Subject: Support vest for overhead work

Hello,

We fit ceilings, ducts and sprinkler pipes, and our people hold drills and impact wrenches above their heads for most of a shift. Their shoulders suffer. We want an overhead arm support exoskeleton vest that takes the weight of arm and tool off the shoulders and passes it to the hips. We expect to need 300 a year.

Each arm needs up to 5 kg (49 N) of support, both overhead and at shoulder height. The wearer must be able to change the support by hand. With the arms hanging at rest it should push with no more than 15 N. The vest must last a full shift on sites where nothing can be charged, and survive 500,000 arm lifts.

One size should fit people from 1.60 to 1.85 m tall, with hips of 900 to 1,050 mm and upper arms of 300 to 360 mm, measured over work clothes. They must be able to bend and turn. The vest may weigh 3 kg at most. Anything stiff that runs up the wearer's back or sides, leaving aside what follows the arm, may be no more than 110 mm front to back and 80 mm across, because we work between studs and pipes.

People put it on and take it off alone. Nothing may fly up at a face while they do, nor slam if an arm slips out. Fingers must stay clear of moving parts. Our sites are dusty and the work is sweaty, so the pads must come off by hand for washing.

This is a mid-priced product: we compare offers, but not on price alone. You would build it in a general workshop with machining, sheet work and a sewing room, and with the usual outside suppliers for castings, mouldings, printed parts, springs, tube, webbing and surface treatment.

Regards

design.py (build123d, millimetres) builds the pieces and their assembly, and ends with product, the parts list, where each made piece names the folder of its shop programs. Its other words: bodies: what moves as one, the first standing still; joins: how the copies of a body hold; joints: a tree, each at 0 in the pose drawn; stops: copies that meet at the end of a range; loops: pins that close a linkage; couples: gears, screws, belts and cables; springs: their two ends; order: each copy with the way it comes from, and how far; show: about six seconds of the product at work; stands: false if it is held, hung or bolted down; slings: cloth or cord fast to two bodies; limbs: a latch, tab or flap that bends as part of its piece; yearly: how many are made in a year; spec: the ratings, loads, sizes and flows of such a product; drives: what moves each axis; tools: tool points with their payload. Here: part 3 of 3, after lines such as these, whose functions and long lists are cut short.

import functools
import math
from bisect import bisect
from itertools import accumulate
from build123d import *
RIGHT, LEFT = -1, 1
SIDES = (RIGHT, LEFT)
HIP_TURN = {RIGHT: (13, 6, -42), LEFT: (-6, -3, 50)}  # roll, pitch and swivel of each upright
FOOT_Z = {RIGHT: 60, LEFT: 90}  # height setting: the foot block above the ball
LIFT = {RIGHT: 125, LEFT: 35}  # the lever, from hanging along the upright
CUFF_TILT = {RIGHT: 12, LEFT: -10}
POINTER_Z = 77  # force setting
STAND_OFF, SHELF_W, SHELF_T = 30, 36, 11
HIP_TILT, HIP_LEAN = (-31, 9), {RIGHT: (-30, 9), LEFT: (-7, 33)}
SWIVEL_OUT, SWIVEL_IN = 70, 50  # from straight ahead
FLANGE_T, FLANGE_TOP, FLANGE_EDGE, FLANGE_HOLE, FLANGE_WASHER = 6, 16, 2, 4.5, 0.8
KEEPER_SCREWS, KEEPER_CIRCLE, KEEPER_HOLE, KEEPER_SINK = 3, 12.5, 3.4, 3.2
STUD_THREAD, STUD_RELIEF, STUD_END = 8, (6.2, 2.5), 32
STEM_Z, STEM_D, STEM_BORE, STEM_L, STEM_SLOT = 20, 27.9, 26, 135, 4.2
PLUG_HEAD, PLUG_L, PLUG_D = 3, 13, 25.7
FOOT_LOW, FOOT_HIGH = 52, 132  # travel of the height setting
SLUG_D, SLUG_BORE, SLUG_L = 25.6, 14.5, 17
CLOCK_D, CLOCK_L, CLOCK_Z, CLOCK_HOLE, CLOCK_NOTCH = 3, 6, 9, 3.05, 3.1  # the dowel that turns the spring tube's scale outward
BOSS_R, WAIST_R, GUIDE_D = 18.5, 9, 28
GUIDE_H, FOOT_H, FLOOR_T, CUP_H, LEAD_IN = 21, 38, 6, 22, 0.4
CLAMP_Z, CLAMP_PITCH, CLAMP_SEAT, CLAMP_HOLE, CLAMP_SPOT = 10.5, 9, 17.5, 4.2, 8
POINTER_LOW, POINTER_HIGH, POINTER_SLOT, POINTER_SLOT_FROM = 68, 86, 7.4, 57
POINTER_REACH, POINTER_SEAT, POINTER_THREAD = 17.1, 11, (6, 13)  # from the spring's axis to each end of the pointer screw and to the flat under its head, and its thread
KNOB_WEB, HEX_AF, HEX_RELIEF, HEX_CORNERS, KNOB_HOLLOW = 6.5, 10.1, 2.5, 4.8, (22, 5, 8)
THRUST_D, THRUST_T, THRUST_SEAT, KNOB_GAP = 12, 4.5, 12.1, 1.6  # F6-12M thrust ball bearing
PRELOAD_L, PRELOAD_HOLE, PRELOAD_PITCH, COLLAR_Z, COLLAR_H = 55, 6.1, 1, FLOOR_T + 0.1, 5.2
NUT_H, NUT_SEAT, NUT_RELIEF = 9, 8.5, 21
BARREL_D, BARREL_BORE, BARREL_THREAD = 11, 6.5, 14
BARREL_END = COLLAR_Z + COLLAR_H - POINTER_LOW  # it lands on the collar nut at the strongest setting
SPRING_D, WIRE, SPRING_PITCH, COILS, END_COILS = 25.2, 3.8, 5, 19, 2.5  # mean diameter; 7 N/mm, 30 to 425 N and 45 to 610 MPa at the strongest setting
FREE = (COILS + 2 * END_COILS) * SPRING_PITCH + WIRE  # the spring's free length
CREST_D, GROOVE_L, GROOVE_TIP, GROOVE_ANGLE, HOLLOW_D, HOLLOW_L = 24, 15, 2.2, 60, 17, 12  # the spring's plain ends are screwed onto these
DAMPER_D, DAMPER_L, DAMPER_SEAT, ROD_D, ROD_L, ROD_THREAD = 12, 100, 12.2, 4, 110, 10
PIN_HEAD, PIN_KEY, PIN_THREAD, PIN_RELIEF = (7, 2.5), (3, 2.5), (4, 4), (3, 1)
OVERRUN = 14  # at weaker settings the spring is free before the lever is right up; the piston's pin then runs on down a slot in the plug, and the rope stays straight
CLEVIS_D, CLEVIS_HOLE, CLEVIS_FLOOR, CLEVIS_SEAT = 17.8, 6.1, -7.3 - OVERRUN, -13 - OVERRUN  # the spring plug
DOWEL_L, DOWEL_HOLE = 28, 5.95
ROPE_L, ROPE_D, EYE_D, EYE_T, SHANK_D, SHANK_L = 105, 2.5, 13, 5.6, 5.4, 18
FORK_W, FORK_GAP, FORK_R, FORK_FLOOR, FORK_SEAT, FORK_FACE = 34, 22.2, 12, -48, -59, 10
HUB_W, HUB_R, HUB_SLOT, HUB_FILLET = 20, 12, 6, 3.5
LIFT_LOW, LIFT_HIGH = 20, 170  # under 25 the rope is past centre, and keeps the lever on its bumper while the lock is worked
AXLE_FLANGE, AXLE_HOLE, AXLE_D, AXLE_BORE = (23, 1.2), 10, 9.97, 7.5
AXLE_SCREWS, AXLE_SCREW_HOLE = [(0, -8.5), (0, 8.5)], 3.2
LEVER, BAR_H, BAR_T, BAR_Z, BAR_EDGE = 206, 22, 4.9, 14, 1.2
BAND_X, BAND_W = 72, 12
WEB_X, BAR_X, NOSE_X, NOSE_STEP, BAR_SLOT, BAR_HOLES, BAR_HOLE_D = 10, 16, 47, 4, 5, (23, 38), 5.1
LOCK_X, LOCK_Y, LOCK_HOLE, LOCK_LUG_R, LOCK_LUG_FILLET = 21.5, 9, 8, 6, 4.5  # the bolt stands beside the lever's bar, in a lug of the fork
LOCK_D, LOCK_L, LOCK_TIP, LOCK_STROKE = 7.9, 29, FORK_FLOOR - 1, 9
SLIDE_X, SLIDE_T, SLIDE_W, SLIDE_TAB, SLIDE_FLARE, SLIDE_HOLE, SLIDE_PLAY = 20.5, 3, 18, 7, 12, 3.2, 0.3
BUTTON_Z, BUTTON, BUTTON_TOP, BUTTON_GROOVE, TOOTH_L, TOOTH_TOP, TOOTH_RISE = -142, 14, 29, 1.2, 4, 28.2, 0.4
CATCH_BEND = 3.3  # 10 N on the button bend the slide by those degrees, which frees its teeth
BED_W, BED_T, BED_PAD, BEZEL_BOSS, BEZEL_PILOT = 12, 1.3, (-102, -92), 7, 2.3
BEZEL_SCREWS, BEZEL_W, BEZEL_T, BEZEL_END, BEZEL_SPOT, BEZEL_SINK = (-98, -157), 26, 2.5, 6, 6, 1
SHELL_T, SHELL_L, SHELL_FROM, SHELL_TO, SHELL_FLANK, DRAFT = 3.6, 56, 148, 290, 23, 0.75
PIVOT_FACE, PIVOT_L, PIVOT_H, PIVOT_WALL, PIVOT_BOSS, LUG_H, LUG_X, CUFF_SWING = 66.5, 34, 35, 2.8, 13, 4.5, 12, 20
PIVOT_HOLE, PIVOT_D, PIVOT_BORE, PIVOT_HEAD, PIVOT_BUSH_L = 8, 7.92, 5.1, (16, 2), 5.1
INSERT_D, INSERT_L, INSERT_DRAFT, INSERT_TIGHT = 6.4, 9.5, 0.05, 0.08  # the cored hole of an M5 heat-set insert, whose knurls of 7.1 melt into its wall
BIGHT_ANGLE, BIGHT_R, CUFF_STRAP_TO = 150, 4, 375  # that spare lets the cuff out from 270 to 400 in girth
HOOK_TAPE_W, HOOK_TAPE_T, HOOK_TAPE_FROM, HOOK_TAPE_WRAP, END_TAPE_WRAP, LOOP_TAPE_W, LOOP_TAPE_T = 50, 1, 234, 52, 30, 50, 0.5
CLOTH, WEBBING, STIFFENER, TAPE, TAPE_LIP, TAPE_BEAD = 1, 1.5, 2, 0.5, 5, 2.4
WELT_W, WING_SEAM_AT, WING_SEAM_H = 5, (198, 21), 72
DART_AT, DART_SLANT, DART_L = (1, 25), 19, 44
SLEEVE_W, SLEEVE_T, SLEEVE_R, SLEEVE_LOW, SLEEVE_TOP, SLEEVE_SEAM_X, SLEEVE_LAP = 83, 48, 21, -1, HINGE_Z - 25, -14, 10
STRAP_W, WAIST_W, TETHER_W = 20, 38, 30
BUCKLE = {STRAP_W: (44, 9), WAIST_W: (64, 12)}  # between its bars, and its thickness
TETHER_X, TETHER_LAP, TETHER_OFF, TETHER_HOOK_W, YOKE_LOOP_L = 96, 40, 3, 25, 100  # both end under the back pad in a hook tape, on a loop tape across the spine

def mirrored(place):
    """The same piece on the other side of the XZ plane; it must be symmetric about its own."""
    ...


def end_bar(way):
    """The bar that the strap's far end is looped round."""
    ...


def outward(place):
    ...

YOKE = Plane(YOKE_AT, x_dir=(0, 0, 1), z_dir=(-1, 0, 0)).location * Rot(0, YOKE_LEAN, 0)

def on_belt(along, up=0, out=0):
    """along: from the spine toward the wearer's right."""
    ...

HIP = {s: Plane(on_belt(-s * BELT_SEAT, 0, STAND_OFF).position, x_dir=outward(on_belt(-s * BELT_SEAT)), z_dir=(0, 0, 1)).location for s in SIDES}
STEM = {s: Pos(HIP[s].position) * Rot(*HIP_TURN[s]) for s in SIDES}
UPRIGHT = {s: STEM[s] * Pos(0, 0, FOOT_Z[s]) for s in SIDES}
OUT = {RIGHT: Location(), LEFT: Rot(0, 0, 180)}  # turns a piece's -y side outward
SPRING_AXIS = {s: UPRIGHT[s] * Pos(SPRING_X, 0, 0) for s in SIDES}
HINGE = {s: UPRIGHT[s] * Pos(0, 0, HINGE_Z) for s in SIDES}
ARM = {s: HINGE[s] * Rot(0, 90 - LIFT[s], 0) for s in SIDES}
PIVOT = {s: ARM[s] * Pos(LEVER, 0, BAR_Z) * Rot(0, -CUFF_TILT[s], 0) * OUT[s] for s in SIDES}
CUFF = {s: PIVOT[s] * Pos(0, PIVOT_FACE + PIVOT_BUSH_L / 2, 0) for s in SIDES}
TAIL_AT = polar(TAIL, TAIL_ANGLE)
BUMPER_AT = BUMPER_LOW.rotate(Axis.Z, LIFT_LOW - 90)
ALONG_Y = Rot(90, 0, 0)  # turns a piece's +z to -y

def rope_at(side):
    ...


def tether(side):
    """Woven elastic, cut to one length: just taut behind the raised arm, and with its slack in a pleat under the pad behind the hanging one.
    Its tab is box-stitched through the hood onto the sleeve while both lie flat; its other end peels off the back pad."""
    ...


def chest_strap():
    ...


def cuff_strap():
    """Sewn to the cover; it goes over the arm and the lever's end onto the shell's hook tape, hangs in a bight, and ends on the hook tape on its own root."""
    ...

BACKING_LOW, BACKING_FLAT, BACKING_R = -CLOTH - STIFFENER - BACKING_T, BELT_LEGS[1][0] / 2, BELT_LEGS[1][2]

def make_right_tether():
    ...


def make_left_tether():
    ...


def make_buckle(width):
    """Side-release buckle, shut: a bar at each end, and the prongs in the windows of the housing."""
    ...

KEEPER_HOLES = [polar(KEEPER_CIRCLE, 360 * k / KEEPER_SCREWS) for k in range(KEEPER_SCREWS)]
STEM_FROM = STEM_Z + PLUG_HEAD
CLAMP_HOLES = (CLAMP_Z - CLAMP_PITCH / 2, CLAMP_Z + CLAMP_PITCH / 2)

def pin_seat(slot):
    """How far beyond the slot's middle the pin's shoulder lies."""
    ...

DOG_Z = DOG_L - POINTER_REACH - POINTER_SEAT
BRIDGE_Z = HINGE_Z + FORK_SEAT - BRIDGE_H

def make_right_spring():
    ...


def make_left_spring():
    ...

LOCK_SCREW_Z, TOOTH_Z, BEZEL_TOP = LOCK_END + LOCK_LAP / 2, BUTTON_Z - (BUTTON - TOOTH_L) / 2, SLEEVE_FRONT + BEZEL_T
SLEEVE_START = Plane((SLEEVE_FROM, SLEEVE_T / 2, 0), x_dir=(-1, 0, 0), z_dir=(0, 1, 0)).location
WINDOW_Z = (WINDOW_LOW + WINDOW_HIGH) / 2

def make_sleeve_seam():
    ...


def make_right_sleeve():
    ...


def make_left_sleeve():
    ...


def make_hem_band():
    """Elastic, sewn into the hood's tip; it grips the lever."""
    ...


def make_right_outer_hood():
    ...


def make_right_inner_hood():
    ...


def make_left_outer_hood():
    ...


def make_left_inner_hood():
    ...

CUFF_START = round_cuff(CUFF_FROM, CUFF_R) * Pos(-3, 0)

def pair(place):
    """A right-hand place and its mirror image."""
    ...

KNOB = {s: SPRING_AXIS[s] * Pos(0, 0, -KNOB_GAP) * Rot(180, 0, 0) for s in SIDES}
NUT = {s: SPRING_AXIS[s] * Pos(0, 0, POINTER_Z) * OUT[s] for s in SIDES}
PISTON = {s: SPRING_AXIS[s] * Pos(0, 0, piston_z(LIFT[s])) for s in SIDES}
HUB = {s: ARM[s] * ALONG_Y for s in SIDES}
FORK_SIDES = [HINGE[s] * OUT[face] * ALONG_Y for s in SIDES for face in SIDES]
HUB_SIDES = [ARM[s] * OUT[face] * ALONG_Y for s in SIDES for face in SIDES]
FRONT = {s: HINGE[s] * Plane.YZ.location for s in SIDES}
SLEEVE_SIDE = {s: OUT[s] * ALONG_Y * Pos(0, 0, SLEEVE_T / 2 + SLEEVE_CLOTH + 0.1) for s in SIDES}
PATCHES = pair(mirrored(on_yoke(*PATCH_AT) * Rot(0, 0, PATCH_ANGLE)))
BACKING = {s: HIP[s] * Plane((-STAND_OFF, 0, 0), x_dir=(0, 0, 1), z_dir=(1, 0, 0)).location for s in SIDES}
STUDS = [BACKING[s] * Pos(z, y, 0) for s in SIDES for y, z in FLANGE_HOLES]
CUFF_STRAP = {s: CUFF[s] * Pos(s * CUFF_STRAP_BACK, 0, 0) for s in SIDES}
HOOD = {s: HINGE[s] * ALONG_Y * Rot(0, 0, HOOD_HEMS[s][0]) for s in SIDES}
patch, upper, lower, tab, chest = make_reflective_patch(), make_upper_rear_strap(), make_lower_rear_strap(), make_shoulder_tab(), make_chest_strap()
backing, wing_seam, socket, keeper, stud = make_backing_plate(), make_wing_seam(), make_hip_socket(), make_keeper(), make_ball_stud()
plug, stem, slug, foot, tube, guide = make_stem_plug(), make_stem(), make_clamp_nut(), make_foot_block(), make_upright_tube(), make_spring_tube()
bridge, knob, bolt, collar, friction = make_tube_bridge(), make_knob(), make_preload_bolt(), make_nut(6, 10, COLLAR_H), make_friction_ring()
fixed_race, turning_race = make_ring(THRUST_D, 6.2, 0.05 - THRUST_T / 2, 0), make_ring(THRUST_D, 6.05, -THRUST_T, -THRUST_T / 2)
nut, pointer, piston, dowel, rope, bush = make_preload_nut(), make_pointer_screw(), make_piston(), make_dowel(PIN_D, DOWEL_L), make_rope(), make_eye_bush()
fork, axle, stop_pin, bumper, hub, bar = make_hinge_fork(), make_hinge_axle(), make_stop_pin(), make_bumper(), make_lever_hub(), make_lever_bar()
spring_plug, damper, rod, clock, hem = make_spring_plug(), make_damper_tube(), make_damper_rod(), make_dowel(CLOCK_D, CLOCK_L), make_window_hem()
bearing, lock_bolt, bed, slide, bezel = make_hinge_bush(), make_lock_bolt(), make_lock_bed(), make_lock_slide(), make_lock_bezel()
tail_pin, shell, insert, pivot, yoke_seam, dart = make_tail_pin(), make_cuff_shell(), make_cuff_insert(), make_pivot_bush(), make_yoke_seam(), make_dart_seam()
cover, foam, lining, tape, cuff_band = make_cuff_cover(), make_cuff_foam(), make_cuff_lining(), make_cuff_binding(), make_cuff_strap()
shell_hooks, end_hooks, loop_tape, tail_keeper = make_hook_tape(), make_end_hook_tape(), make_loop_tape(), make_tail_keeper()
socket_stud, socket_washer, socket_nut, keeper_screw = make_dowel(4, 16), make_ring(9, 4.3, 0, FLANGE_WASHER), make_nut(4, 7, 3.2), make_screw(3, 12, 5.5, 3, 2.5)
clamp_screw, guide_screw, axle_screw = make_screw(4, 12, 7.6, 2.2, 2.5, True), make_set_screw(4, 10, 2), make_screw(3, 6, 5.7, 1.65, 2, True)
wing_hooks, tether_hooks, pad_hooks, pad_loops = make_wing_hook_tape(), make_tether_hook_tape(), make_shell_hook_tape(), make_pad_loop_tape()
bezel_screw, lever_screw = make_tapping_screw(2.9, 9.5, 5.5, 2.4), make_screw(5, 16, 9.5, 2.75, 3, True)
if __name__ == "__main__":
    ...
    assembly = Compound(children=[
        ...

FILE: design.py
        tether(RIGHT)[0] * make_right_tether(),  # Right tether-1
        tether(LEFT)[0] * make_left_tether(),  # Left tether-1
        *[tether(s)[0] * Pos(TETHER_LAP / 2, 0, WEBBING / 2) * tether_hooks for s in SIDES],  # Tether hook tape
        *[place * chest for place in pair(mirrored(chest_strap()[0]))],  # Chest strap
        end_bar(chest_strap()) * Pos(BUCKLE[STRAP_W][0] / 2, 0) * make_buckle(STRAP_W),  # Chest buckle-1
        *[BACKING[s] * backing for s in SIDES],  # Backing plate
        *[place * Pos(0, 0, BACKING_LOW) * socket_stud for place in STUDS],  # Socket stud
        *[HIP[s] * socket for s in SIDES],  # Hip socket
        *[place * Pos(0, 0, FLANGE_T) * socket_washer for place in STUDS],  # Socket washer
        *[place * Pos(0, 0, FLANGE_T + FLANGE_WASHER) * socket_nut for place in STUDS],  # Socket nut
        *[HIP[s] * keeper for s in SIDES],  # Keeper
        *[HIP[s] * Pos(at.X, at.Y, KEEPER_SINK - SHELF_T) * Rot(180, 0, 0) * keeper_screw for s in SIDES for at in KEEPER_HOLES],  # Keeper screw
        *[STEM[s] * stud for s in SIDES],  # Ball stud
        *[STEM[s] * Pos(0, 0, STEM_Z) * plug for s in SIDES],  # Stem plug
        *[STEM[s] * Pos(0, 0, STEM_FROM) * OUT[s] * stem for s in SIDES],  # Stem
        *[UPRIGHT[s] * OUT[s] * Pos(0, (SLUG_D - STEM_BORE) / 2, CLAMP_Z) * slug for s in SIDES],  # Clamp nut
        *[UPRIGHT[s] * OUT[s] * Pos(0, -CLAMP_SEAT, CLAMP_HOLES[0]) * ALONG_Y * clamp_screw for s in SIDES],  # Clamp screw
        *[UPRIGHT[s] * OUT[s] * Pos(0, -CLAMP_SEAT, CLAMP_HOLES[1]) * ALONG_Y * guide_screw for s in SIDES],  # Guide screw
        *[UPRIGHT[s] * foot for s in SIDES],  # Foot block
        *[UPRIGHT[s] * Pos(0, 0, GUIDE_H) * tube for s in SIDES],  # Upright tube
        *[SPRING_AXIS[s] * Pos(0, 0, FLOOR_T) * OUT[s] * guide for s in SIDES],  # Spring tube
        *[SPRING_AXIS[s] * OUT[s] * Pos(0, CLOCK_L - BOSS_R, CLOCK_Z) * ALONG_Y * clock for s in SIDES],  # Tube dowel
        *[UPRIGHT[s] * Pos(0, 0, BRIDGE_Z) * bridge for s in SIDES],  # Tube bridge
        *[KNOB[s] * knob for s in SIDES],  # Knob
        *[KNOB[s] * Pos(0, 0, KNOB_WEB) * bolt for s in SIDES],  # Preload bolt
        *[SPRING_AXIS[s] * fixed_race for s in SIDES],  # Fixed thrust race
        *[SPRING_AXIS[s] * turning_race for s in SIDES],  # Turning thrust race
        *[SPRING_AXIS[s] * Pos(0, 0, -KNOB_GAP / 2) * friction for s in SIDES],  # Friction ring
        *[SPRING_AXIS[s] * Pos(0, 0, COLLAR_Z) * collar for s in SIDES],  # Collar nut
        *[NUT[s] * nut for s in SIDES],  # Preload nut
        *[NUT[s] * ALONG_Y * Pos(0, 0, POINTER_SEAT) * pointer for s in SIDES],  # Pointer screw
        NUT[RIGHT] * Pos(0, 0, NUT_SEAT) * make_right_spring(),  # Right spring-1
        NUT[LEFT] * Pos(0, 0, NUT_SEAT) * make_left_spring(),  # Left spring-1
        *[NUT[s] * Pos(0, 0, NUT_H / 2) * damper for s in SIDES],  # Damper tube
        *[PISTON[s] * Pos(0, 0, CLEVIS_FLOOR - 0.5) * rod for s in SIDES],  # Damper rod
        *[PISTON[s] * OUT[s] * spring_plug for s in SIDES],  # Spring plug
        *[PISTON[s] * piston for s in SIDES],  # Piston
        *[PISTON[s] * ALONG_Y * Pos(0, 0, -DOWEL_L / 2) * dowel for s in SIDES],  # Piston pin
        *[rope_at(s) * rope for s in SIDES],  # Rope
        *[rope_at(s) * Pos(0, 0, z) * ALONG_Y * bush for s in SIDES for z in (0, ROPE_L)],  # Eye bush
        *[HINGE[s] * fork for s in SIDES],  # Hinge fork
        *[place * Pos(0, 0, FORK_W / 2) * axle for place in FORK_SIDES],  # Hinge axle
        *[place * Pos(*at, FORK_W / 2 + AXLE_FLANGE[1]) * axle_screw for place in FORK_SIDES for at in AXLE_SCREWS],  # Axle screw
        *[place * Pos(0, 0, HUB_W / 2) * bearing for place in HUB_SIDES],  # Hinge bush
        *[HINGE[s] * Pos(LOCK_X, LOCK_Y) * lock_bolt for s in SIDES],  # Lock bolt
        *[HINGE[s] * bed for s in SIDES],  # Lock bed
        *[HINGE[s] * slide for s in SIDES],  # Lock slide
        *[FRONT[s] * Pos(LOCK_Y, LOCK_SCREW_Z, SLIDE_X + SLIDE_T) * axle_screw for s in SIDES],  # Slide screw
        *[HINGE[s] * bezel for s in SIDES],  # Lock bezel
        *[HINGE[s] * ALONG_Y * Pos(BUMPER_AT.X, BUMPER_AT.Y, -pin_seat(FORK_GAP)) * stop_pin for s in SIDES],  # Stop pin
        *[HINGE[s] * ALONG_Y * Pos(BUMPER_AT) * bumper for s in SIDES],  # Bumper
        *[HUB[s] * hub for s in SIDES],  # Lever hub
        *[HUB[s] * Pos(0, BAR_Z) * bar for s in SIDES],  # Lever bar
        *[HUB[s] * Pos(BAND_X, BAR_Z) * make_hem_band() for s in SIDES],  # Hem band
        *[HUB[s] * Pos(x, BAR_Z, HUB_W / 2 - NOSE_STEP) * lever_screw for s in SIDES for x in BAR_HOLES],  # Bar screw
        *[HUB[s] * Pos(TAIL_AT.X, TAIL_AT.Y, -pin_seat(HUB_SLOT)) * tail_pin for s in SIDES],  # Tail pin
        UPRIGHT[RIGHT] * mirrored(SLEEVE_START) * make_right_sleeve(),  # Right sleeve-1
        UPRIGHT[LEFT] * SLEEVE_START * make_left_sleeve(),  # Left sleeve-1
        *[UPRIGHT[s] * place * hem for s, place in zip(SIDES, pair(mirrored(SLEEVE_START * Pos(0, WINDOW_Z))))],  # Window hem
        *[UPRIGHT[s] * Pos(SLEEVE_SEAM_X + WELT_W / 2, 0, (SLEEVE_LOW + SLEEVE_TOP) / 2) * SLEEVE_SIDE[s] * make_sleeve_seam() for s in SIDES],  # Sleeve seam
        *[UPRIGHT[s] * Pos(DART_AT[0], 0, DART_AT[1]) * Rot(0, -DART_SLANT, 0) * SLEEVE_SIDE[s] * dart for s in SIDES],  # Dart seam
        *[FRONT[s] * Pos(0, z, BEZEL_TOP - BEZEL_SINK) * bezel_screw for s in SIDES for z in BEZEL_SCREWS],  # Sleeve screw
        HOOD[RIGHT] * make_right_outer_hood(),  # Right outer hood-1
        HOOD[RIGHT] * make_right_inner_hood(),  # Right inner hood-1
        HOOD[LEFT] * make_left_outer_hood(),  # Left outer hood-1
        HOOD[LEFT] * make_left_inner_hood(),  # Left inner hood-1
        *[CUFF[s] * shell for s in SIDES],  # Cuff shell
        *[CUFF[s] * Rot(HOOK_TAPE_FROM, 0, 0) * shell_hooks for s in SIDES],  # Hook tape
        *[CUFF[s] * Rot(SHELL_FROM, 0, 0) * pad_hooks for s in SIDES],  # Shell hook tape
        *[CUFF[s] * Rot(SHELL_FROM, 0, 0) * pad_loops for s in SIDES],  # Pad loop tape
        *[CUFF[s] * Pos(0, -PIVOT_FACE, 0) * ALONG_Y * insert for s in SIDES],  # Cuff insert
        *[CUFF[s] * Pos(0, -PIVOT_FACE - PIVOT_BUSH_L, 0) * ALONG_Y * pivot for s in SIDES],  # Pivot bush
        *[CUFF[s] * Pos(0, -PIVOT_FACE - PIVOT_BUSH_L - PIVOT_HEAD[1], 0) * ALONG_Y * lever_screw for s in SIDES],  # Pivot screw
        *[CUFF[s] * CUFF_START * cover for s in SIDES],  # Cuff cover
        *[CUFF[s] * CUFF_START * foam for s in SIDES],  # Cuff foam
        *[CUFF[s] * CUFF_START * lining for s in SIDES],  # Cuff lining
        *[CUFF[s] * CUFF_START * tape for s in SIDES],  # Cuff binding
        *[CUFF_STRAP[s] * cuff_strap()[0] * cuff_band for s in SIDES],  # Cuff strap
        *[CUFF_STRAP[s] * cuff_strap()[0] * loop_tape for s in SIDES],  # Loop tape
        *[CUFF_STRAP[s] * Rot(CUFF_STRAP_TO - END_TAPE_WRAP, 0, 0) * end_hooks for s in SIDES],  # End hook tape
    ])


def made(name, material, finish, **more):
    return {name: {"folder": name.lower().replace(" ", "_"), "material": material, "finish": finish, **more}}


def several(names, material, finish, **more):
    return {key: value for name in names for key, value in made(name, material, finish, **more).items()}


def thread(male, d, pitch, start, end):
    return {"male": male, "d": d, "pitch": pitch, "from": list(start), "to": list(end)}


def at(place):
    return list(place.position)


def axis(place, way):
    return list((place * Pos(way)).position - place.position)


NYLON, WEB, MESH, BLACK = "#262628 fabric", "#1d1d1f fabric", "#2e2e31 fabric", "#202022 anodised"
ALU, STAINLESS = "aluminium 6061-T6", "stainless steel 303"
SPRING = f"extension spring {WIRE} x {SPRING_D + WIRE:.0f}, {FREE:.0f} long when free, 7 N/mm, plain ends for screw plugs, EN 10270-1 DH, shot-peened"
DAMPER = "oil damper 4/12, stroke 70, 500 N at 0.3 m/s inward and free outward"
PIN_TIP = thread(True, PIN_THREAD[0], 0.7, (0, 0, -PIN_RELIEF[1] - PIN_THREAD[1]), (0, 0, -PIN_RELIEF[1]))


def pin_thread(place, slot, width):
    """In the far cheek, for a shoulder pin that comes along the place's z."""
    return thread(False, PIN_THREAD[0], 0.7, *(at(place * Pos(0, 0, -depth)) for depth in (pin_seat(slot), width / 2)))


def screw(name, finish="stainless steel"):
    return {"bought": name, "material": "stainless steel 304", "finish": finish}

# Screws, nuts, shoulder pins, ball studs and damper rods are set with threadlocker; the clamp and sleeve screws and the preload thread are not.
# Each spring's end coils are screwed on wet with epoxy, with the pointer's hole in line with the piston's pin, so that they can't work off the nut or the plug
# Balls, the springs' working coils, the plugs' slots, lock bolts, eye and pivot bushes, thrust bearings, friction rings and the preload thread are greased.
pieces = {
    **several(["Belt cover", "Yoke cover", "Cuff cover", "Right sleeve", "Left sleeve", "Window hem", "Sleeve seam", "Dart seam", "Wing seam", "Yoke seam"], "fabric", NYLON),
    **several(["Right outer hood", "Right inner hood", "Left outer hood", "Left inner hood"], "fabric", "#222126 fabric"),
    **several(["Belt velour", "Belt lining", "Yoke lining", "Cuff lining"], "fabric", MESH),
    **several(["Belt foam", "Yoke foam", "Cuff foam"], "foam", "dark grey foam"),
    **several(["Waist tab", "Waist strap", "Upper rear strap", "Lower rear strap", "Shoulder tab", "Right side strap", "Left side strap", "Chest strap", "Cuff strap", "Right tether", "Left tether"], "fabric", WEB),
    **made("Reflective patch", "fabric", "#b4b6b8 fabric"),
    **made("Belt stiffener", "PP", "black plastic"),
    **made("Backing plate", "aluminium 5052-H32", "aluminium"),
    **made("Hip socket", "acetal (POM)", "black plastic"),
    **made("Keeper", ALU, BLACK),
    **made("Ball stud", "stainless steel 420", "stainless steel", threads=[thread(True, STUD_THREAD, 1.25, (0, 0, STUD_END), (0, 0, STEM_Z + STUD_RELIEF[1]))]),
    **made("Stem plug", ALU, BLACK, threads=[thread(False, STUD_THREAD, 1.25, (0, 0, 0), (0, 0, PLUG_L))]),
    **several(["Stem", "Spring tube"], "aluminium 6063-T6", BLACK),
    **several(["Foot block", "Knob"], ALU, BLACK),
    **made("Lever hub", ALU, BLACK, threads=[pin_thread(Pos(TAIL_AT), HUB_SLOT, HUB_W)]),
    **made("Lever bar", "aluminium 7075-T6", BLACK),
    **made("Clamp nut", ALU, "aluminium"),
    **made("Preload nut", "aluminium 7075-T6", "dark grey anodised", threads=[thread(False, 6, PRELOAD_PITCH, (0, 0, BARREL_END), (0, 0, BARREL_END + BARREL_THREAD)),
                                                                              thread(False, POINTER_THREAD[0], 1, (0, pin_seat(BARREL_BORE), 0), (0, CREST_D / 2, 0))]),
    **made("Spring plug", "aluminium 7075-T6", "aluminium", threads=[thread(False, ROD_D, 0.7, (0, 0, CLEVIS_SEAT - GROOVE_L + HOLLOW_L), (0, 0, CLEVIS_FLOOR))]),
    **made("Hinge fork", ALU, BLACK, threads=[pin_thread(ALONG_Y * Pos(BUMPER_AT), FORK_GAP, FORK_W)]),
    **several(["Hinge axle", "Pivot bush"], STAINLESS, "stainless steel"),
    **made("Lock bolt", STAINLESS, "stainless steel"),
    **made("Pointer screw", STAINLESS, "stainless steel", threads=[thread(True, POINTER_THREAD[0], 1, (0, 0, DOG_Z), (0, 0, DOG_Z + POINTER_THREAD[1]))]),  # from cold-drawn bar
    **several(["Tail pin", "Stop pin"], STAINLESS, "stainless steel", threads=[PIN_TIP]),  # from cold-drawn bar
    **several(["Tube bridge", "Lock bed", "Lock bezel"], "PA12", "black plastic"),
    **made("Lock slide", "PA12", "light grey plastic"),
    **made("Cuff shell", "PA6-GF30", "black plastic"),
    **made("Piston", "acetal (POM)", "white plastic"),
    **made("Eye bush", "phosphor bronze", "bronze"),
    **made("Bumper", "rubber", "black rubber"),
    **{name: {"bought": "nylon binding tape 25 mm", "material": "fabric", "finish": WEB} for name in ("Belt binding", "Pad binding", "Yoke binding", "Cuff binding")},
    **{name: {"bought": "elastic band 12 mm", "material": "fabric", "finish": MESH} for name in ("Hem band", "Tail keeper")},
    "Hook tape": {"bought": "self-adhesive hook tape 50 mm", "material": "fabric", "finish": WEB},
    "Shell hook tape": {"bought": "self-adhesive hook tape 38 mm", "material": "fabric", "finish": WEB},
    **{name: {"bought": "sew-on hook tape 50 mm", "material": "fabric", "finish": WEB} for name in ("End hook tape", "Back hook tape", "Wing hook tape")},
    "Tether hook tape": {"bought": "sew-on hook tape 25 mm", "material": "fabric", "finish": WEB},
    **{name: {"bought": "sew-on loop tape 50 mm", "material": "fabric", "finish": WEB} for name in ("Loop tape", "Yoke loop tape")},
    "Pad loop tape": {"bought": "sew-on loop tape 38 mm", "material": "fabric", "finish": WEB},
    "Waist adjuster": {"bought": "ladder lock for 38 mm webbing", "material": "acetal (POM)", "finish": "black plastic"},
    "Strap adjuster": {"bought": "ladder lock for 20 mm webbing", "material": "acetal (POM)", "finish": "#3a3a3c plastic"},
    "Waist buckle": {"bought": "side-release buckle for 38 mm webbing", "material": "acetal (POM)", "finish": "black plastic"},
    "Chest buckle": {"bought": "side-release buckle for 20 mm webbing", "material": "acetal (POM)", "finish": "black plastic"},
    "Upright tube": {"bought": "carbon fibre tube 32 x 30", "material": "carbon fibre", "finish": "#1a1a1c plastic", "grams": 42},
    "Rope": {"bought": "stainless wire rope 2.5 mm 7x19 with two swaged eyes", "material": "stainless steel 316", "finish": "stainless steel", "grams": 13},
    **{f"{side} spring": {"bought": SPRING, "material": "spring steel", "finish": "steel"} for side in ("Right", "Left")},
    "Damper tube": {"bought": DAMPER, "material": "steel", "finish": "blackened steel", "grams": 38},
    "Damper rod": {"bought": DAMPER, "material": "steel", "finish": "chrome", "grams": 12, "threads": [thread(True, ROD_D, 0.7, (0, 0, 0), (0, 0, -ROD_THREAD))]},
    "Hinge bush": {"bought": "flanged PTFE-lined dry bush 10 x 12 x 7", "material": "steel", "finish": "steel"},
    "Socket stud": screw("STUD M4x16", "blackened steel"),
    "Socket washer": screw("ISO7089 M4", "blackened steel"),
    "Socket nut": screw("ISO4032 M4", "blackened steel"),
    "Sleeve screw": screw("TAPPING 2.9x9.5", "blackened steel"),
    "Guide screw": screw("ISO4026 M4x10"),
    "Keeper screw": screw("ISO4762 M3x12", "blackened steel"),
    "Clamp screw": screw("ISO7380 M4x12", "blackened steel"),
    **{name: screw("ISO7380 M3x6") for name in ("Axle screw", "Slide screw")},
    "Bar screw": screw("ISO7380 M5x16"),
    "Pivot screw": screw("ISO7380 M5x16", "blackened steel"),
    "Preload bolt": screw("ISO4017 M6x55", "blackened steel"),
    "Collar nut": screw("ISO4032 M6"),
    "Friction ring": {"bought": "ORING 12x1.8"},
    **{name: {"bought": "thrust ball bearing F6-12M", "material": "steel", "finish": "steel", "grams": 1} for name in ("Fixed thrust race", "Turning thrust race")},
    "Piston pin": {"bought": "ISO2338 6x28"},
    "Tube dowel": {"bought": "ISO2338 3x6"},
    "Cuff insert": {"bought": "brass heat-set insert M5 x 9.5 for a 6.4 hole", "material": "brass C360", "finish": "brass", "threads": [thread(False, 5, 0.8, (0, 0, 0), (0, 0, -INSERT_L))]},
}

NAME = {RIGHT: "Right", LEFT: "Left"}


def of(side, *names):
    """The copies on that side: a piece's name, or (name, how many a side)."""
    counted = [name if isinstance(name, tuple) else (name, 1) for name in names]
    return [f"{name}-{k + 1 + count * (side == LEFT)}" for name, count in counted for k in range(count)]


def put(copies, way=None, travel=40, **more):
    copies = [copies] if isinstance(copies, str) else copies
    return {"put": copies, "from": way, "travel": travel, **more} if way else {"put": copies, **more}


def pose(seconds, knob=0, **sides):
    move = {f"{side} {joint}": value for side, values in sides.items() for joint, value in zip(("hip.tilt", "hip.lean", "hip.turn", "lift", "cuff", "lock", "catch"), values)}
    return {"move": move | {f"{side} knob": knob for side in sides if knob}, "seconds": seconds}


def folded(lock, catch):
    return {NAME[s].lower(): (0, s * 14, 0, LIFT_LOW - LIFT[s], 0, lock, catch) for s in SIDES}


def threaded(*copies):
    return [put(copy, in_place="threaded") for copy in copies]


X, Y, Z = (1, 0, 0), (0, 1, 0), (0, 0, 1)
BACK, DOWNWARD = (-1, 0, 0), (0, 0, -1)
MESH_JOIN = "linked"  # hook and loop tape: the hooks hang in the loops, and peel out of them by hand
bodies, joints, stops, loops, couples, limbs, springs, slings = {"belt": ["Belt cover-1"]}, [], [], [], [], [], [], []
belt_hooks = ["Back hook tape-1", "Wing hook tape-1", "Wing hook tape-2"]
joins = [["Belt cover-1", "Belt stiffener-1", "sew"], ["Belt binding-1", "Belt cover-1", "sew"],
         *[[hooks, *to] for hooks in belt_hooks for to in (("Belt stiffener-1", "sew"), ("Belt velour-1", MESH_JOIN))],
         ["Belt foam-1", "Belt lining-1", "glue"], ["Pad binding-1", "Belt velour-1", "sew"], ["Pad binding-1", "Belt lining-1", "sew"],
         ["Yoke foam-1", "Yoke lining-1", "glue"], ["Yoke binding-1", "Yoke cover-1", "sew"], ["Yoke binding-1", "Yoke lining-1", "sew"], ["Yoke loop tape-1", "Yoke lining-1", "sew"]]
order = [put("Belt stiffener-1"), put(belt_hooks, Z, 80), put("Belt cover-1", Z, 110)]
harness = [put("Yoke lining-1"), put("Yoke loop tape-1", axis(YOKE, DOWNWARD), 10), *threaded("Yoke foam-1", "Yoke cover-1"), put("Yoke binding-1", in_place="wound")]
fitting = []

for s in SIDES:
    side, Side = NAME[s].lower(), NAME[s]

    def one(name):
        return of(s, name)[0]

    spring_copy, sleeve, tether_copy, side_copy = (f"{Side} {name}-1" for name in ("spring", "sleeve", "tether", "side strap"))
    hoods = [f"{Side} outer hood-1", f"{Side} inner hood-1"]
    rear_lock, chest_lock = one("Strap adjuster"), f"Strap adjuster-{3 + (s == LEFT)}"
    bushes, axles, bearings, studs, sleeve_screws = (of(s, (name, 2)) for name in ("Eye bush", "Hinge axle", "Hinge bush", "Socket stud", "Sleeve screw"))
    axle_screws = of(s, ("Axle screw", 4))
    up, ahead, across, outside = (axis(UPRIGHT[s], way) for way in (Z, X, (0, -1, 0), (0, s, 0)))
    down, inside, back_across = ([-v for v in way] for way in (up, outside, across))

    bodies |= {
        f"{side} stem": of(s, "Ball stud", "Stem plug", "Stem"),
        f"{side} upright": of(s, "Foot block", "Clamp nut", "Clamp screw", "Guide screw", "Upright tube", "Spring tube", "Tube dowel", "Tube bridge", "Fixed thrust race", "Friction ring",
                              "Hinge fork", "Stop pin", "Bumper", "Lock bed", "Lock bezel", "Window hem", "Sleeve seam", "Dart seam") + axles + axle_screws + sleeve_screws + [sleeve, *hoods, tether_copy],
        f"{side} lock": of(s, "Lock bolt", "Lock slide", "Slide screw"),
        f"{side} knob": of(s, "Knob", "Preload bolt", "Collar nut", "Turning thrust race"),
        f"{side} preload nut": of(s, "Preload nut", "Pointer screw", "Damper tube"),
        f"{side} piston": of(s, "Piston", "Piston pin"),
        f"{side} plug": of(s, "Spring plug", "Damper rod") + [spring_copy],
        f"{side} rope": [one("Rope"), *bushes],
        f"{side} lever": of(s, "Lever hub", "Lever bar", "Hem band", ("Bar screw", 2), "Tail pin") + bearings,
        f"{side} cuff": of(s, "Cuff shell", "Hook tape", "Shell hook tape", "Cuff insert", "Pivot bush", "Pivot screw",
                           "Cuff cover", "Pad loop tape", "Cuff foam", "Cuff lining", "Cuff binding", "Cuff strap", "Loop tape", "End hook tape"),
    }
    joins += [
        [one("Waist tab"), "Belt cover-1", "sew"], [one("Waist tab"), one("Waist adjuster"), "sew"], [one("Waist strap"), "Waist buckle-1", "sew"],
        [one("Wing seam"), "Belt cover-1", "sew"], [one("Tail keeper"), one("Waist strap"), "sew"], *[[trim, sleeve, "sew"] for trim in of(s, "Window hem", "Sleeve seam", "Dart seam")],
        [one("Reflective patch"), "Yoke cover-1", "sew"], [one("Upper rear strap"), "Yoke lining-1", "sew"], [one("Upper rear strap"), rear_lock, "sew"],
        [one("Lower rear strap"), "Belt cover-1", "sew"], [one("Shoulder tab"), "Yoke cover-1", "sew"], [one("Shoulder tab"), chest_lock, "sew"],
        [one("Chest strap"), "Yoke cover-1", "sew"], [one("Yoke seam"), "Yoke cover-1", "sew"],
        [tether_copy, one("Tether hook tape"), "sew"], [one("Tether hook tape"), "Yoke loop tape-1", MESH_JOIN],
        [one("Waist strap"), one("Waist adjuster"), "sew"], [one("Lower rear strap"), rear_lock, "sew"], [one("Chest strap"), "Chest buckle-1", "sew"],
        [side_copy, chest_lock, "sew"], [side_copy, "Strap adjuster-5", "sew"],
        *[[stud, one("Backing plate"), "press"] for stud in studs], [one("Tube dowel"), one("Foot block"), "glue"],
        [one("Stem plug"), one("Stem"), "glue"], [one("Upright tube"), one("Foot block"), "glue"], [one("Spring tube"), one("Foot block"), "glue"],
        [one("Tube bridge"), one("Spring tube"), "glue"], *[[copy, one("Upright tube"), "glue"] for copy in of(s, "Tube bridge", "Hinge fork", "Lock bed")],
        [one("Preload bolt"), one("Knob"), "glue"], [one("Damper tube"), one("Preload nut"), "glue"], [one("Piston pin"), one("Piston"), "press"],
        [one("Damper rod"), one("Spring plug"), "glue"],  # threadlocker
        [spring_copy, one("Spring plug"), "glue"],  # epoxy, as a lock, while the groove carries the pull; the lower coils are bonded to the nut likewise
        *[[bush, one("Rope"), "glue"] for bush in bushes], *[[bush, one("Lever hub"), "press"] for bush in bearings],
        [hoods[0], hoods[1], "sew"], *[[half, end, "sew"] for half in hoods for end in (sleeve, one("Hem band"))],
        [one("Hem band"), one("Lever bar"), "tie"],  # it grips by its stretch and slides off
        [one("Cuff insert"), one("Cuff shell"), "press"],  # knurled, and melted in
        [one("Hook tape"), one("Cuff shell"), "glue"], [one("Cuff foam"), one("Cuff lining"), "glue"],
        [one("Cuff binding"), one("Cuff lining"), "sew"], [one("Cuff binding"), one("Cuff cover"), "sew"], [one("Cuff strap"), one("Cuff cover"), "sew"],
        [one("Shell hook tape"), one("Cuff shell"), "glue"], [one("Pad loop tape"), one("Cuff cover"), "sew"], [one("Pad loop tape"), one("Shell hook tape"), MESH_JOIN],
        [tether_copy, hoods[0], "sew"],
        [one("Loop tape"), one("Cuff strap"), "sew"], [one("End hook tape"), one("Cuff strap"), "sew"],  # loops and hooks only mesh, and peel apart to open the cuff
    ]

    preload = [z - POINTER_Z for z in (POINTER_LOW, POINTER_HIGH)]
    knob_turn = [z * 360 / PRELOAD_PITCH for z in preload]
    lift, swing = [a - LIFT[s] for a in (LIFT_LOW, LIFT_HIGH)], [a - CUFF_TILT[s] for a in (-CUFF_SWING, CUFF_SWING)]
    height = [z - FOOT_Z[s] for z in (FOOT_LOW, FOOT_HIGH)]
    swivel = sorted(s * a - HIP_TURN[s][2] for a in (SWIVEL_OUT, -SWIVEL_IN))
    # "load" is the wearer's arm, which holds hip, lever and cuff where they are; without it the lever rises to its bumper
    # The hip's range is the ball's: at its outward end the tether, which stretches to twice its length, draws the soft yoke along
    # Toward the body the upright meets the belt's soft edge at 15 to 18 degrees, and at 7 at the very lowest height setting
    joints += [
        {"name": f"{side} hip", "type": "ball", "on": "belt", "moves": f"{side} stem", "at": at(HIP[s]), "axis": up, "range": {"tilt": HIP_TILT, "lean": HIP_LEAN[s], "turn": swivel},
         "holds_by": "load", "after": {f"{side} lift": 150 - LIFT[s]}},
        {"name": f"{side} height", "type": "slide", "on": f"{side} stem", "moves": f"{side} upright", "at": at(UPRIGHT[s]), "axis": up, "range": height, "holds_by": of(s, "Clamp nut", "Stem")},
        {"name": f"{side} knob", "type": "hinge", "on": f"{side} upright", "moves": f"{side} knob", "at": at(SPRING_AXIS[s]), "axis": down, "range": knob_turn, "holds_by": of(s, "Friction ring", "Knob")},
        {"name": f"{side} preload", "type": "slide", "on": f"{side} upright", "moves": f"{side} preload nut", "at": at(NUT[s]), "axis": up, "range": preload},
        {"name": f"{side} lift", "type": "hinge", "on": f"{side} upright", "moves": f"{side} lever", "at": at(HINGE[s]), "axis": across, "range": lift, "holds_by": "load",
         "after": {f"{side} hip.lean": s * 14}},
        {"name": f"{side} lock", "type": "slide", "on": f"{side} upright", "moves": f"{side} lock", "at": at(HINGE[s] * Pos(LOCK_X, LOCK_Y, FORK_SEAT)), "axis": up, "range": [0, LOCK_STROKE],
         "holds_by": [f"{side} catch", one("Lock bezel")], "after": {f"{side} hip.lean": s * 14, f"{side} lift": lift[0], f"{side} catch": CATCH_BEND}},
        {"name": f"{side} rope", "type": "hinge", "on": f"{side} lever", "moves": f"{side} rope", "at": at(HUB[s] * Pos(TAIL_AT)), "axis": across},
        {"name": f"{side} piston", "type": "slide", "on": f"{side} upright", "moves": f"{side} piston", "at": at(PISTON[s]), "axis": up},
        {"name": f"{side} overrun", "type": "slide", "on": f"{side} piston", "moves": f"{side} plug", "at": at(PISTON[s]), "axis": up, "range": [0, OVERRUN]},
        {"name": f"{side} cuff", "type": "hinge", "on": f"{side} lever", "moves": f"{side} cuff", "at": at(PIVOT[s]), "axis": across, "range": swing, "holds_by": "load"},
    ]
    stops += [{"joint": f"{side} height", "at": end, "between": [screw, one("Stem")]} for end, screw in zip(height, of(s, "Clamp screw", "Guide screw"))]
    limbs.append({"name": f"{side} catch", "of": one("Lock slide"), "box": [[SLIDE_X - 1, -SLIDE_W, BUTTON_Z - BUTTON], [BUTTON_TOP + 1, SLIDE_W, BED_PAD[0] - LOCK_STROKE]],
                  "at": at(HINGE[s] * Pos(SLIDE_X + SLIDE_T / 2, 0, BED_PAD[0] - LOCK_STROKE)), "axis": back_across, "range": [0, CATCH_BEND]})
    stops += [{"joint": f"{side} preload", "at": end, "between": of(s, *between)} for end, between in zip(preload, (("Preload nut", "Collar nut"), ("Pointer screw", "Spring tube")))]
    stops += [{"joint": f"{side} {joint}", "at": end, "between": of(s, *between)} for joint, ends, between in (
        ("lift", lift, ("Lever hub", "Bumper")), ("cuff", swing, ("Cuff shell", "Lever bar")),
        ("lock", (0, LOCK_STROKE), ("Lock slide", "Lock bed")), ("overrun", (0, OVERRUN), ("Spring plug", "Piston pin"))) for end in ends]
    loops.append({"between": [f"{side} rope", f"{side} piston"], "at": at(PISTON[s]), "axis": across})
    couples.append({"follows": f"{side} preload", "drive": f"{side} knob", "ratio": PRELOAD_PITCH / 360, "between": of(s, "Preload nut", "Preload bolt")})
    springs.append({"copy": spring_copy, "from": [f"{side} preload nut", at(NUT[s] * Pos(0, 0, NUT_SEAT))], "to": [f"{side} plug", at(PISTON[s] * Pos(0, 0, CLEVIS_SEAT))]})
    slings += [[hood_copy, f"{side} upright", f"{side} lever"] for hood_copy in hoods] + [[tether_copy, "belt", f"{side} upright"]]

    off_belt, on_to_belt, off_cuff = axis(HIP[s], X), axis(HIP[s], BACK), axis(CUFF[s], (0, -1, 0))
    order += [put(one("Wing seam"), list(outward(pair(on_belt(*WING_SEAM_AT))[s == LEFT])), 10)]
    screwed = {"lead": SPRING_PITCH, "at": at(NUT[s])}
    fitting += [
        {"group": f"{side} plate", "steps": [put(one("Backing plate")), put(studs, on_to_belt, 20)]}, put(f"@{side} plate", on_to_belt, 30),
        put(one("Hip socket"), off_belt), put(of(s, ("Socket washer", 2)), off_belt, 15), put(of(s, ("Socket nut", 2)), off_belt, 15),
        put(one("Ball stud"), Z), put(one("Keeper"), up), put(of(s, ("Keeper screw", KEEPER_SCREWS)), DOWNWARD),
        {"group": f"{side} rope", "steps": [put(one("Rope")), put(bushes, across, 10)]},
        # Spring, damper, nut and rope are put together on the bench, and go into the tube as one cartridge.
        {"group": f"{side} spring set", "steps": [put(one("Spring plug")), put(of(s, "Damper rod", "Damper tube"), down, 30), put(spring_copy, down, GROOVE_L + 1, **screwed),
                                                  put(one("Preload nut"), down, 25, **screwed), put(one("Piston"), up, 20), put(f"@{side} rope", up, 30), put(one("Piston pin"), across)]},
        {"group": f"{side} stem", "steps": [put(one("Stem")), put(one("Stem plug"), down, 20)]},
        {"group": f"{side} mast", "steps": [put(one("Hinge fork")), put(one("Tube bridge"), down, 70), put(one("Upright tube"), down, 110), put(one("Lock bed"), ahead, 10)]},
        {"group": f"{side} lever", "steps": [put(one("Lever hub")), put(bearings[0], across, 10), put(bearings[1], back_across, 10),
                                             put(one("Lever bar"), axis(ARM[s], X)), put(of(s, ("Bar screw", 2)), across)]},
        {"group": f"{side} cuff", "steps": [put(one("Cuff shell")), put(one("Cuff insert"), off_cuff, 15), put(one("Hook tape"), axis(CUFF[s], DOWNWARD), 20),
                                            put(one("Shell hook tape"), axis(CUFF[s], X), 60)]},
        {"group": f"{side} cuff pad", "steps": [put(one("Cuff cover")), put(one("Pad loop tape"), axis(CUFF[s], X), 100),
                                                *[put(copy, in_place="wound") for copy in of(s, "Cuff strap", "End hook tape", "Loop tape")],
                                                *[put(copy, axis(CUFF[s], X), 100) for copy in of(s, "Cuff foam", "Cuff lining")], put(one("Cuff binding"), in_place="wound")]},
        # Trims, hood panels and tether are sewn onto the sleeve while it lies open and flat; its lap seam and the hood's front seam then close the sock.
        {"group": f"{side} sock", "steps": [put(sleeve), put(of(s, "Window hem", "Dart seam"), outside, 10), put(one("Sleeve seam"), outside, 10), put(hoods[0], outside), put(hoods[1], inside),
                                            *threaded(tether_copy), put(one("Tether hook tape"), axis(YOKE, Z), 10), *threaded(one("Hem band"))]},
        {"group": f"{side} upright", "steps": [
            # The clamp nut is held by its bore in the stem's open mouth, with the block at its highest setting, until the guide screw has it
            put(one("Foot block")), put(f"@{side} stem", down, 120), put(one("Clamp nut"), up, 110), put(one("Guide screw"), outside, 20), put(one("Clamp screw"), outside, 20),
            put(of(s, "Fixed thrust race", "Turning thrust race"), down, 10), put(one("Friction ring"), down, 10), put(one("Knob"), down, 20),
            put(one("Preload bolt"), down, 70), put(one("Collar nut"), up, 60), put(one("Tube dowel"), outside, 10),
            put(f"@{side} mast", up, 130), put(one("Spring tube"), up, 320),
            put(f"@{side} spring set", up, 320), put(one("Pointer screw"), outside, 40),  # the cartridge is turned until its flat shows in the slot
            put(one("Lock bolt"), up, 40), put(one("Lock slide"), ahead, 20), put(one("Slide screw"), ahead, 15),
            put(one("Bumper"), ahead), put(one("Stop pin"), across), put(f"@{side} lever", axis(ARM[s], Z), 80),
            put(axles[0], across, 20), put(axle_screws[:2], across, 15), put(axles[1], back_across, 20), put(axle_screws[2:], back_across, 15),
            put(one("Tail pin"), across),  # fitted with the lever right up and the knob run out, where the spring is slack
            put(f"@{side} sock", in_place="threaded"),  # pulled on over the raised lever, and buttoned to the bridge's posts
            put(one("Lock bezel"), ahead, 10), put(sleeve_screws, ahead, 12),
            put(f"@{side} cuff", inside, 20), put(one("Pivot bush"), outside, 20), put(one("Pivot screw"), outside, 20), put(f"@{side} cuff pad", in_place="wound")]},
        put(f"@{side} upright", up, 30),  # the stud is screwed into it by its flats
    ]
    harness += [put(copy, list(outward(PATCHES[s == LEFT])), 10) for copy in of(s, "Reflective patch", "Yoke seam")]

order += [put("Belt binding-1", in_place="wound"), put(["Waist adjuster-1", "Waist adjuster-2"], X), *threaded("Waist tab-1", "Waist tab-2"), put("Waist buckle-1", X),
          *threaded("Waist strap-1", "Waist strap-2", "Tail keeper-1", "Tail keeper-2", "Lower rear strap-1", "Lower rear strap-2"), *fitting,
          {"group": "belt pad", "steps": [put("Belt velour-1"), put("Belt foam-1", Z, 110), put("Belt lining-1", Z, 110), put("Pad binding-1", in_place="wound")]},
          put("@belt pad", in_place="wound"),
          {"group": "harness", "steps": [*harness, put([f"Strap adjuster-{k + 1}" for k in range(5)], DOWNWARD), put("Chest buckle-1", X),
                                         *threaded(*[copy for s in SIDES for copy in of(s, "Upper rear strap", "Shoulder tab", "Chest strap")], "Right side strap-1", "Left side strap-1")]},
          put("@harness", Z, 300)]  # onto the belt's two rear straps; the tethers' hook tapes are pressed onto it, and it comes off again by hand

product = {
    "name": "Overhead arm support exoskeleton vest",
    "yearly": 300,
    "pieces": pieces, "bodies": bodies, "joins": joins, "joints": joints, "stops": stops, "loops": loops, "couples": couples, "limbs": limbs, "springs": springs, "slings": slings, "order": order,
    "stands": False,  # it is worn
    "drives": [],  # unpowered: no motor, sensor, board or cable; the springs do the work
    "tools": [{"on": of(s, "Cuff shell")[0], "at": at(CUFF[s]), "payload_kg": 5} for s in SIDES],
    "show": [pose(1.4, **folded(0, 0)),
             pose(0.15, **folded(0, CATCH_BEND)), pose(0.2, **folded(LOCK_STROKE, CATCH_BEND)),
             pose(0.6, **folded(LOCK_STROKE, 0), knob=-1440),
             pose(0.15, **folded(LOCK_STROKE, CATCH_BEND)), pose(0.2, **folded(0, CATCH_BEND)),
             pose(2, right=(-3, 0, 30, 30, 5, 0, 0), left=(-3, 3, -35, 120, 20, 0, 0)),
             pose(1.4, right=(0, 0, 0, 0, 0), left=(0, 0, 0, 0, 0))],
    "spec": {"grams": 2300, "loads": [{"on": of(s, "Cuff shell")[0], "newtons": 49, "way": DOWNWARD, "at": at(CUFF[s])} for s in SIDES]},
}
